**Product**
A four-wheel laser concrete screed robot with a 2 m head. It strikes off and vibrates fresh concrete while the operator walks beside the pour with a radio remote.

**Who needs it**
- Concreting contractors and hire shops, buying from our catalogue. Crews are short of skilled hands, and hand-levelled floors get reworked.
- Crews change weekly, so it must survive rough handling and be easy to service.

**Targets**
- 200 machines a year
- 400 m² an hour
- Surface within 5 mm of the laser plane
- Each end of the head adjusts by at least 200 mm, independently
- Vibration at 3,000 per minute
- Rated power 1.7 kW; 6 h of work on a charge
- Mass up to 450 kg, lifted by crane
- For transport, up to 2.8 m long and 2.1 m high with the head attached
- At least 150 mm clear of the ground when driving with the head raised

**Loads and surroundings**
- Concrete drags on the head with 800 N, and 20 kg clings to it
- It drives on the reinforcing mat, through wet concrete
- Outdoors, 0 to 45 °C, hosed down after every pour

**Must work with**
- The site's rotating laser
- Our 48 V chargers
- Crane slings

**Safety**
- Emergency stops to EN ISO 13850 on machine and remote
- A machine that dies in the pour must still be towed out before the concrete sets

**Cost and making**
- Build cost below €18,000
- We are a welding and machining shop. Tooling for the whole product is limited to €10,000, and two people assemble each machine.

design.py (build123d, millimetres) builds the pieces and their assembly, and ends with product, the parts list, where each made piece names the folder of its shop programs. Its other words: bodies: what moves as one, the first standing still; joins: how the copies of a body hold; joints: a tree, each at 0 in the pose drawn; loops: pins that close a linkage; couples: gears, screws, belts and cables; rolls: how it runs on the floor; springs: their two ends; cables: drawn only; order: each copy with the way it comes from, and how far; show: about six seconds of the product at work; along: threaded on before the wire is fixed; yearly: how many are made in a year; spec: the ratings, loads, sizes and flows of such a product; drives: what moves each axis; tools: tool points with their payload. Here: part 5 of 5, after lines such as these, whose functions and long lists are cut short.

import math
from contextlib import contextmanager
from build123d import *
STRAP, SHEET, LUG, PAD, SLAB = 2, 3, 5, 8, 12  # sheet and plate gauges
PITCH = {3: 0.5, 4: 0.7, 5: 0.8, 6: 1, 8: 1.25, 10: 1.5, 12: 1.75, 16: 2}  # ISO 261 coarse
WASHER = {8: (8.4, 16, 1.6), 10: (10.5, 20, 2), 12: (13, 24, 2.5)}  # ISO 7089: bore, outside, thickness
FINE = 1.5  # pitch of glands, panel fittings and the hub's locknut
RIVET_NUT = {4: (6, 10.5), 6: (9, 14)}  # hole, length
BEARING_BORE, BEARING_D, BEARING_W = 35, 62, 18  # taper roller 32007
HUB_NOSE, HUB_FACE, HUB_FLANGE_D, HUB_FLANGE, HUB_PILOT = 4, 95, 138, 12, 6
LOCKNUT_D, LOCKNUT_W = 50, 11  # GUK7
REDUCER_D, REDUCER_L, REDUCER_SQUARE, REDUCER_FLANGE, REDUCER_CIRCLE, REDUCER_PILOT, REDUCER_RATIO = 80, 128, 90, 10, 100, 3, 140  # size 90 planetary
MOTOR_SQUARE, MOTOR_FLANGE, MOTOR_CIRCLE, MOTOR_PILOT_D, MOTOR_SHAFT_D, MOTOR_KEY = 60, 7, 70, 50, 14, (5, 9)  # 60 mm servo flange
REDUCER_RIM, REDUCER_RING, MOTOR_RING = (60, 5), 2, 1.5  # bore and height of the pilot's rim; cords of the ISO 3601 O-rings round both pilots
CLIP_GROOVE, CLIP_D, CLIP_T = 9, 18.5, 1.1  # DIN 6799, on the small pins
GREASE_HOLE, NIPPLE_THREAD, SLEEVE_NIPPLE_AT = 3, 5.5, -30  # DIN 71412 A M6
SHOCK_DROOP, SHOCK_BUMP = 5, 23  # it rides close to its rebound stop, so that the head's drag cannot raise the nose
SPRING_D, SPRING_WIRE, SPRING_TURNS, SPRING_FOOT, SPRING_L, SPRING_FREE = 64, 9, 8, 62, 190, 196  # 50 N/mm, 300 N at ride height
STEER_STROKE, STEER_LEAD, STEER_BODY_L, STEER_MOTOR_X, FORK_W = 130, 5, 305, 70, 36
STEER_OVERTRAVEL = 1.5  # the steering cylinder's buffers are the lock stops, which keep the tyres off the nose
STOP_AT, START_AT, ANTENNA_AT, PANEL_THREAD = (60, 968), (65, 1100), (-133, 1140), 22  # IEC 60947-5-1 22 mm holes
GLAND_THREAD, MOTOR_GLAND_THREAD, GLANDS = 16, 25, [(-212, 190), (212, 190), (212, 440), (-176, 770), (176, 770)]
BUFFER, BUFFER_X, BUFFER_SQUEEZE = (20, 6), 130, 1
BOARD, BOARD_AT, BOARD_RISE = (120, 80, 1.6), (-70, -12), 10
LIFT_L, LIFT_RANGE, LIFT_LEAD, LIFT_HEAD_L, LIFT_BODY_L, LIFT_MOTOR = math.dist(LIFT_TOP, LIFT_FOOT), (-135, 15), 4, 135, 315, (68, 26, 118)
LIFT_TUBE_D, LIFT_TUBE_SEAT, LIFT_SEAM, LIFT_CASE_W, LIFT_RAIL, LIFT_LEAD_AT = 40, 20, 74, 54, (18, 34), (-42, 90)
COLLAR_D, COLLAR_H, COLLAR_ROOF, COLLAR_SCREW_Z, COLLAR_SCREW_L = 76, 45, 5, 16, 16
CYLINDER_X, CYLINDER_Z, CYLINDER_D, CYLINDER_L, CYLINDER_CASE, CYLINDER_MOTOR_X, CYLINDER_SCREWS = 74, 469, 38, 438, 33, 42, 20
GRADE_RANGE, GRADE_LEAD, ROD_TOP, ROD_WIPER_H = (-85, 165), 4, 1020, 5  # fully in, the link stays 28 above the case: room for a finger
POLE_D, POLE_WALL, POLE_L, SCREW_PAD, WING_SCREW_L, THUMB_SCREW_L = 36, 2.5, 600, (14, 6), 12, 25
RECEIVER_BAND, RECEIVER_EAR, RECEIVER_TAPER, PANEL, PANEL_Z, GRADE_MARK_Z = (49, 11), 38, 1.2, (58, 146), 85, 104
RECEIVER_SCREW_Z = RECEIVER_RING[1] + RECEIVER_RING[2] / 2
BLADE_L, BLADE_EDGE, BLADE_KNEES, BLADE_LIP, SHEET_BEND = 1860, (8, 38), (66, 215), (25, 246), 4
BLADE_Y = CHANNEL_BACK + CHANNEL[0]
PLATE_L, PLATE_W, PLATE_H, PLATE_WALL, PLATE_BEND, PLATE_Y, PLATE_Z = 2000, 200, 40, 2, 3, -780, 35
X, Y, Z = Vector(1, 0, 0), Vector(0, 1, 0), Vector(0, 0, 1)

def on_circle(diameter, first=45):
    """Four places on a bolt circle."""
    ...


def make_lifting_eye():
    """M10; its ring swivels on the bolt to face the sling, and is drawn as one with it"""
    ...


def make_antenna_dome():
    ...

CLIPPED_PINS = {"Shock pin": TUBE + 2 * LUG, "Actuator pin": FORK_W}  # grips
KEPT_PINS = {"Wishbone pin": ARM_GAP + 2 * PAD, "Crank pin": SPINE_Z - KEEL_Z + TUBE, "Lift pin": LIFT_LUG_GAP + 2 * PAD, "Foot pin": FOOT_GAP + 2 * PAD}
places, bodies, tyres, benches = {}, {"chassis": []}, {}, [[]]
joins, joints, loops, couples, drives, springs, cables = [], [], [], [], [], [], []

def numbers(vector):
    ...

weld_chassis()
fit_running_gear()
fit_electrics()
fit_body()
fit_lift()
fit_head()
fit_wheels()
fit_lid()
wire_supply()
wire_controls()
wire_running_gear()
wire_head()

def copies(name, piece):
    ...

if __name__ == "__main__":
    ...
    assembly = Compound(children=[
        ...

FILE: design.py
        *copies("Antenna dome", make_antenna_dome()),  # Antenna dome
        *copies("Lifting eye", make_lifting_eye()),  # Lifting eye
    ])

STEEL, STRONG_STEEL, BODY_SHEET = "mild steel S235", "structural steel S355", "steel DC01"
ALLOY_STEEL, STAINLESS, ALUMINIUM = "alloy steel 42CrMo4", "stainless steel 304", "aluminium 6061-T6"
ORANGE, GREY, BLACK, ZINC, SILVER = "#f5762b paint", "#59606b paint", "#17181a paint", "zinc steel", "aluminium"

MADE = [  # material, finish, pieces
    (STEEL, BLACK, "Backbone, Keel, Keel post, Tower, Tower plate, Eye bar, Eye pad, Eye boss"),
    (STEEL, BLACK, "Cross member, Nose member, Side rail, Rear upright, Mid upright, Top rail, Top bar"),
    (STEEL, BLACK, "Axle plate, Axle gusset, Lift lug, Wishbone lug, Pin lug, Steering anchor, Battery tray, Battery strap"),
    (STRONG_STEEL, BLACK, "Pivot sleeve, Wishbone plate, Wishbone boss, Bell crank, Lift boss, Guide sleeve, Rod link, Pinned shoe, Wide shoe"),
    (STEEL, BLACK, "Lift arm, Crossbeam, Beam cheek, Beam cap, Guide plate"),
    (STEEL, BLACK, "Blade, Blade channel, Channel cover, Wing, Hanger pad, Hanger back, Hanger sole, Hanger web"),
    (STEEL, "#55585b paint", "Plate box, Plate top, Plate cap, Plate rib, Cross rib, Bridge, Vibrator pad"),
    (BODY_SHEET, GREY, "Left wall, Right wall, Front wall, Rear wall, Chin, Floor, Hatch"),
    (BODY_SHEET, ORANGE, "Lid skin, Left skirt, Right skirt"),
    (STEEL, ORANGE, "Lid rib, Hump rib"),
    (ALLOY_STEEL, ZINC, ", ".join([*CLIPPED_PINS, *KEPT_PINS, "Hub", "Tie rod"])),
    (ALLOY_STEEL, "steel", "Cone spacer"),
    (STEEL, ZINC, "Pin keeper"),
    ("rubber EPDM", "black rubber", "Battery mat"),
    ("foam", "black rubber", "Hatch gasket"),
    (ALLOY_STEEL, "chrome", "Mast"),
    (STRONG_STEEL, "chrome", "Mast foot, Slotted foot"),
    (ALUMINIUM, SILVER, "Hub housing, Steering arm, Guide collar, Cylinder foot, Mast clamp, Receiver pole, Screw pad"),
    (ALUMINIUM, BLACK, "Guide block"),
    ("aluminium 5052-H32", SILVER, "Deck"),
    ("phosphor bronze", "bronze", "Foot slider"),
    ("FR4", "green", "Controller board"),
]


def thread(male, size, start, end, pitch=None):
    start, end = (numbers(p if isinstance(p, tuple) else Z * p) for p in (start, end))
    return {"male": male, "d": size, "pitch": pitch or PITCH[size], "from": start, "to": end}


def unit(name, parts):
    """The parts of one bought unit: finish, material, grams and threads of each."""
    return {part: {"bought": name, "finish": finish, "material": material, "grams": grams, **({"threads": threads} if threads else {})}
        for part, (finish, material, grams, *threads) in parts.items()}


PANEL_NECK = thread(True, PANEL_THREAD, 0, -12, FINE)
LIFT_TUBE_THREAD = (LIFT_TUBE_D, LIFT_HEAD_L - LIFT_TUBE_SEAT, LIFT_HEAD_L, FINE)
BOUGHT = {
    **{name: {"bought": "ISO4762 " + name.split()[1].strip(",")} for name in places if name.startswith("Screw M")},
    **{f"Washer M{size}": {"bought": f"ISO7089 M{size}"} for size in WASHER},
    "Clip 9": {"bought": f"DIN6799 {CLIP_GROOVE}"},
    "Jam nut M12": {"bought": "ISO4035 M12"},
    "Panel screw, nylon patch": {"bought": "ISO7380 M6x16"},
    "Clamp bolt": {"bought": "ISO4017 M10x80"},
    "Set screw": {"bought": f"ISO4026 M6x{COLLAR_SCREW_L}"},
    "Reducer O-ring": {"bought": f"ORING {REDUCER_D}x{REDUCER_RING}"},
    "Motor O-ring": {"bought": f"ORING {MOTOR_PILOT_D}x{MOTOR_RING}"},
    **{f"Lock nut M{size}": {"bought": f"ISO7040 M{size}"} for size in (10, 12)},
    "Battery buffer": {"bought": f"FOOT {BUFFER[0]}x{BUFFER[1]}"},
    "Gland": {"bought": "GLAND M16"},
    **unit("blind rivet nut M4, knurled, flush head", {"Rivet nut M4": (ZINC, "steel", 1.2, thread(False, 4, -4, -RIVET_NUT[4][1]))}),
    **unit("blind rivet nut M6, knurled, flush head", {"Rivet nut M6": (ZINC, "steel", 3.6, thread(False, 6, -4, -RIVET_NUT[6][1]))}),
    **unit("polyurethane seam sealant, one cartridge", {"Sealant": ("black rubber", "rubber PU", 280)}),
    **unit("polyurethane seam sealant, bead round a lift lug", {"Lift lug sealant": ("black rubber", "rubber PU", 3)}),
    **unit("polyurethane seam sealant, bead round a pin lug", {"Pin lug sealant": ("black rubber", "rubber PU", 1)}),
    **unit("polyurethane seam sealant, bead up a rear corner", {"Corner sealant": ("black rubber", "rubber PU", 3)}),
    **unit("spacer 6.4 x 12 x 3.5", {"Hatch spacer": ("stainless steel", STAINLESS, 2)}),
    **unit("split cable gland M25 x 1.5 for ready-made leads of 9 to 13 mm, IP66",
        {"Motor gland": ("black plastic", "PA6", 22, thread(True, MOTOR_GLAND_THREAD, 0, -10, FINE))}),
    **unit("gland nut M25 x 1.5", {"Motor gland nut": ("black plastic", "PA6", 4, thread(False, MOTOR_GLAND_THREAD, 0, 6, FINE))}),
    **unit("breather plug M16 x 1.5 with membrane, IP67", {"Breather": ("black plastic", "PA6", 8, thread(True, GLAND_THREAD, 0, -8, FINE))}),
    **unit("gland nut M16 x 1.5", {"Gland nut": ("black plastic", "PA6", 2, thread(False, GLAND_THREAD, 0, 5, FINE))}),
    **unit("panel nut M22 x 1.5", {"Panel nut": ("black plastic", "PA6", 3, thread(False, PANEL_THREAD, 0, 5, FINE))}),
    **unit("knurled thumb screw M6 x 25", {"Thumb screw": ("stainless steel", STAINLESS, 17, thread(True, 6, 0, -THUMB_SCREW_L))}),
    **unit("wing screw M6 x 12, stainless with a plastic grip", {"Wing screw": ("black plastic", STAINLESS, 9, thread(True, 6, 0, -WING_SCREW_L))}),
    **unit("adjustable clamping lever M6 x 20", {"Clamp lever": (BLACK, "zinc", 35, thread(True, 6, 0, -20))}),
    **unit("slotted spring pin ISO 8752 8 x 45", {"Spring pin": (ZINC, "spring steel", 10)}),
    **unit("grease nipple DIN 71412 A M6", {"Grease nipple": (ZINC, "steel", 3, thread(True, 6, 0, -NIPPLE_THREAD))}),
    **unit("swivel lifting eye bolt M10, 400 kg in any direction", {"Lifting eye": (ZINC, ALLOY_STEEL, 110, thread(True, 10, 0, -17))}),
    **unit("hexagon spacer M3 x 10, male and female",
        {"Board spacer": (ZINC, "steel", 2, thread(True, 3, 0, -6), thread(False, 3, BOARD_RISE, 2.5))}),
    **unit("wrapped bronze flange bush 16 x 18 x 12", {"Flange bush": ("bronze", "phosphor bronze", 7)}),
    **unit("PTFE-lined bush 30 x 34 x 40, bronze-backed", {"Mast bush": ("bronze", "phosphor bronze", 65)}),
    **unit("self-adhesive sponge ring 25 x 32 x 2, closed-cell NBR foam", {"Pivot seal": ("black rubber", "NBR foam", 0.2)}),
    **unit("self-adhesive sponge ring 25 x 32 x 2.5, closed-cell NBR foam", {"Lift seal": ("black rubber", "NBR foam", 0.2)}),
    **unit("lower ring 28 x 14 of a fail-safe rubber mount, with its steel tube, M8, 30 Shore A",
        {"Rubber mount": ("black rubber", "rubber NR", 8), "Mount tube": (ZINC, "steel", 18)}),
    **unit("upper ring 28 x 14 of a fail-safe rubber mount, 30 Shore A", {"Mount cushion": ("black rubber", "rubber NR", 7)}),
    **unit("snubbing washer 8.4 x 34 x 2.5", {"Snubbing washer": (ZINC, "steel", 17)}),
    **unit("spherical plain bearing GE16PW, PTFE-lined, 16 x 32 x 21",
        {"Swivel ring": ("bronze", "brass", 30), "Swivel ball": ("chrome", "bearing steel 100Cr6", 53)}),
    **unit("coned safety washer M16 for spherical bearings, hardened to 300 HV", {"Swivel washer": (ZINC, "steel C45", 12)}),
    **unit("rod end SA12T/K, M12", {"Rod end 12": (ZINC, "steel", 75, thread(True, 12, (-21, 0, 0), (-54, 0, 0))),
        "Rod end ball 12": ("chrome", "bearing steel 100Cr6", 25)}),
    **unit("ATV wheel, tubeless tyre 24 x 8 - 14 on a steel rim 14 x 7, 4 x 110",
        {"Tyre": ("#46423d rubber", "rubber NR", 8700), "Rim": (BLACK, "steel", 5600)}),
    **unit("wheel stud M10 x 32, knurled", {"Wheel stud": (ZINC, "bolt steel 23MnB4", 24, thread(True, 10, HUB_FLANGE, 32))}),
    **unit("taper roller bearing 32007 X, 35 x 62 x 18",
        {"Bearing cup": ("steel", "bearing steel 100Cr6", 70), "Bearing cone": ("steel", "bearing steel 100Cr6", 155)}),
    **unit("self-locking locknut GUK7, M35 x 1.5, with nylon ring",
        {"Hub locknut": (ZINC, "steel", 70, thread(False, BEARING_BORE, 0, LOCKNUT_W, FINE))}),
    **unit("circlip DIN 472 62 x 2", {"Bearing circlip": (ZINC, "spring steel", 11)}),
    **unit("spiral circlip without eyes for a DIN 472 groove, bore 32, 3.25 x 1.15",
        {"Swivel circlip": ("stainless steel", "stainless spring steel 301", 3)}),
    **unit("shaft seal DIN 3760 45 x 65 x 8 NBR", {"Hub seal": ("black rubber", "rubber NBR", 20)}),
    **unit("V-ring VA-65 NBR", {"Slurry ring": ("black rubber", "rubber NBR", 8)}),
    **unit("rubber plug 28", {"Hub cap": ("black rubber", "rubber EPDM", 5)}),
    **unit("rubber plug 31", {"Pole cap": ("black rubber", "rubber EPDM", 6)}),
    **unit("edge seal, sponge EPDM on a gripping channel for 1.5 mm sheet, 1.3 m", {"Edge seal": ("black rubber", "rubber EPDM", 90)}),
    **unit("self-adhesive sponge strip 10 x 8, closed-cell EPDM foam, 3 m", {"Lid seal": ("black rubber", "EPDM foam", 35)}),
    **unit("rod wiper 30 x 42 x 7 NBR", {"Mast wiper": ("black rubber", "rubber NBR", 8)}),
    **unit("planetary reducer, size 90, three stages, 140:1, 130 N m rated and 260 N m peak, splined shaft 6 x 21 x 25, shaft seals, IP67", {
        "Reducer case": (SILVER, "steel", 2300, *[thread(False, 5, (x, y, -REDUCER_L), (x, y, 12 - REDUCER_L)) for x, y in on_circle(MOTOR_CIRCLE)]),
        "Reducer output": ("steel", "steel", 1150), "Reducer input": ("steel", "steel", 850)}),
    **unit("brushless servo motor 48 V 300 W 3000 rpm 0.95 N m, with brake 24 V 1.3 N m and encoder 2500 lines, shaft seal, IP67", {
        "Motor stator": (BLACK, SILVER, 850), "Motor rotor": ("steel", "steel", 370), "Motor brake": (BLACK, "steel", 480),
            "Motor encoder": (BLACK, SILVER, 140)}),
    **unit(f"coil-over shock absorber 293 mm, stroke {SHOCK_DROOP + SHOCK_BUMP}, spring wire {SPRING_WIRE}, outer {SPRING_D}, free length {SPRING_FREE}, 50 N/mm", {
        "Shock body": (BLACK, "steel", 750), "Shock rod": (BLACK, "steel", 450), "Shock spring": ("#e8542a paint", "spring steel", 690)}),
    **unit(f"electric cylinder 48 V 120 W, ball screw 16 x {STEER_LEAD}, 2 kN, stroke {STEER_STROKE}, {STEER_STROKE + 2 * STEER_OVERTRAVEL:g} between its buffers, "
            "with absolute multi-turn encoder, brake and end switches, IP67", {
        "Steering case": (SILVER, SILVER, 1700), "Steering motor": (BLACK, "steel", 1300), "Steering wiper": ("black plastic", "acetal (POM)", 6),
            "Steering screw": ("steel", "steel", 420), "Steering rod": ("stainless steel", STAINLESS, 850)}),
    **unit(f"push rod actuator 48 V 150 W, worm gear and self-locking lead screw Tr16 x {LIFT_LEAD}, 3 kN, stroke 150, "
            "with geared ten-turn potentiometer, end switches and hand drive, IP66", {
        "Lift head": ("#2a2c30 paint", SILVER, 2100, thread(False, *LIFT_TUBE_THREAD)),
            "Lift tube": (SILVER, SILVER, 160, thread(True, *LIFT_TUBE_THREAD)),
        "Lift wiper": ("black rubber", "TPU", 10), "Lift screw": ("steel", "steel", 430), "Lift rod": ("stainless steel", STAINLESS, 650)}),
    **unit(f"electric cylinder 48 V 80 W, ball screw 12 x {GRADE_LEAD}, 1 kN, stroke 250, with absolute multi-turn encoder, brake and end switches, IP66", {
        "Grade case": (SILVER, SILVER, 750, *[thread(False, 6, (k * CYLINDER_SCREWS / 2, 0, 0), (k * CYLINDER_SCREWS / 2, 0, 15)) for k in (-1, 1)]),
        "Grade motor": (SILVER, "steel", 480), "Grade wiper": ("black plastic", "acetal (POM)", 5), "Grade screw": ("steel", "steel", 380),
        "Grade rod": ("stainless steel", STAINLESS, 500, thread(True, 10, ROD_TOP - CYLINDER_Z, ROD_TOP - CYLINDER_Z + 28))}),
    **unit("brushless vibration motor 48 V 80 W 3000 rpm, 0.5 kN, with Hall sensors, IP66", {
        "Vibrator stator": (ORANGE, SILVER, 1300), "Vibrator rotor": ("steel", "steel", 800), "Vibrator cover": (SILVER, SILVER, 50)}),
    **unit("360 degree laser receiver, 2 mm, CAN, 12 V 3 W, IP67", {
        "Receiver base": ("black plastic", SILVER, 650,
            thread(False, 6, (-POLE_D / 2, 0, RECEIVER_SCREW_Z), (-RECEIVER_EAR, 0, RECEIVER_SCREW_Z))),
        "Receiver window": ("#7e1512 plastic", "PC", 230), "Receiver cells": ("green", "FR4", 110), "Receiver panel": ("#1c1416 plastic", "PC", 20)}),
    **unit("LiFePO4 battery 48 V 90 Ah in a steel case, with protection (BMS), thermistors, CAN port, switch input and fused charging inlet",
        {"Battery": ("#24405e paint", "steel", 50000)}),
    **unit("holder with main fuse 63 A and branch fuse 5 A, 80 V", {"Main fuse": ("black plastic", "PA6-GF30", 110)}),
    **unit("DC contactor 100 A 80 V, coil 12 V 4 W with its own suppressor, mirror contact", {"Contactor": ("black plastic", "PA6-GF30", 450)}),
    **unit("precharge relay with mirror contact, coil 12 V, and aluminium-housed resistor 10 ohm 50 W with thermal cut-out 120 C",
        {"Precharge unit": (SILVER, SILVER, 190)}),
    **unit("brake chopper 60 V with resistor, 50 W, 1 kW peak", {"Brake chopper": (BLACK, SILVER, 260)}),
    **unit("two-channel safety relay 12 V, 3 NO and 1 NC, monitored start", {"Safety relay": ("#e3c21a plastic", "PC", 220)}),
    **unit("filter fan 12 V 6 W, 100 m3/h, with hose-proof hood and gasket, IP56", {"Filter fan": (GREY, "ABS", 480)}),
    **unit("outlet filter with hose-proof hood and gasket, IP56", {"Outlet filter": (GREY, "ABS", 260)}),
    **unit("fused distribution block 80 V 100 A", {"Distributor": ("#b3261e plastic", "PA6-GF30", 350)}),
    **unit("servo driver 48 V 10 A, 25 A peak, CAN, with brake output and 24 V brake release input", {"Wheel driver": (BLACK, SILVER, 520)}),
    **unit("DC converter 48 V to 12 V 5 A, fused, constant-current limit", {"Converter 12 V": (SILVER, SILVER, 200)}),
    **unit("brushless motor driver 48 V 5 A, CAN", {"Vibrator driver": (BLACK, SILVER, 180)}),
    **unit("two-axis motor driver 48 V 2 x 8 A, CAN, with brake outputs, absolute encoder and limit switch inputs",
        {"Actuator driver": (BLACK, SILVER, 400)}),
    **unit("radio remote receiver 12 V, CAN, with two stop relays and outside antenna", {"Radio receiver": ("#d9a520 plastic", "ABS", 220)}),
    **unit("inclinometer and gyroscope (IMU), CAN, 12 V, IP67", {"Tilt unit": (SILVER, SILVER, 120)}),
    **unit("inclinometer 0.02 degrees with vibration filter, CAN, 12 V, IP69K", {"Level sensor": (BLACK, SILVER, 80)}),
    **unit("emergency stop button 22 mm, 2 NC, with M12 plug, IP65", {"Stop button": ("#d5281b plastic", "PA6", 60, PANEL_NECK)}),
    **unit("push button 22 mm, potted, with M12 plug, IP67 front and back", {"Start button": ("stainless steel", STAINLESS, 45, PANEL_NECK)}),
    **unit("key switch 22 mm, IP65", {"Key switch": ("chrome", "zinc", 70, PANEL_NECK)}),
    **unit("dome antenna, through-panel, with sealed TNC plug", {"Antenna base": ("black plastic", "ASA", 50, PANEL_NECK), "Antenna dome": ("white plastic", "ASA", 30)}),
    **unit("round connector with elbow plug, 4 poles, keyed and screw-locked, IP67", {"Panel socket": ("#33342e paint", SILVER, 90, PANEL_NECK)}),
    **unit("charging socket 2 x 25 A with screw cap, keyed, IP67", {"Charging inlet": ("#33342e paint", SILVER, 90, PANEL_NECK)}),
    **unit("round socket 2 x 10 A with screw cap, keyed, IP67", {"Rescue socket": ("#33342e paint", SILVER, 80, PANEL_NECK)}),
    **unit("round connector size 40 with square flange, gasket and plug, 48 poles 13 A, keyed and screw-locked, IP67",
        {"Head socket": ("#33342e paint", SILVER, 270)}),
}
BOUGHT["Bearing circlip"]["flexible"] = BOUGHT["Swivel circlip"]["flexible"] = True

product = {
    "name": "Four-wheel laser concrete screed robot",
    "yearly": 200,
    "pieces": {**{name: {"folder": name.lower().replace(" ", "_"), "material": material, "finish": finish}
        for material, finish, names in MADE for name in names.split(", ")}, **BOUGHT},
    "bodies": bodies,
    "joins": joins,
    "joints": joints,
    "loops": loops,
    "couples": couples,
    "drives": drives,
    "springs": springs,
    "cables": cables,
    "rolls": {"along": [0, 1, 0], "wheels": [[wheel, tyre] for wheel, tyre in tyres.items()]},
    "tools": [{"on": "Blade-1", "at": [0, BLADE_Y + BLADE_EDGE[0], BLADE_EDGE[1]],
        "payload_kg": 20}],
    "order": benches[0],
    "show": [
        {"move": {"lift": -90, "left grade": 60, "right grade": 60}, "seconds": 1.2},
        {"move": {"roll": -300, "steering": 45}, "seconds": 1.2},
        {"move": {"lift": 0, "steering": 0}, "seconds": 1.2},
        {"move": {"left grade": 0, "right grade": 30}, "seconds": 0.6},
        {"move": {"roll": 500, "right grade": 0, "vibrator": 7200}, "seconds": 2.2, "steady": True},
    ],
    "spec": {
        "size": [None, PLATE_L, None], "grams": 370000, "volts": 48, "watts": 1700, "run_hours": 6,
        "use": "vehicle, outdoor", "celsius": [0, 45], "rpm": 3000,
        "loads": [{"on": "Blade-1", "newtons": 800, "way": [0, -1, 0], "at": [0, BLADE_Y + SHEET, BLADE_KNEES[0] + 20]}],  # drag of the concrete
    },
}
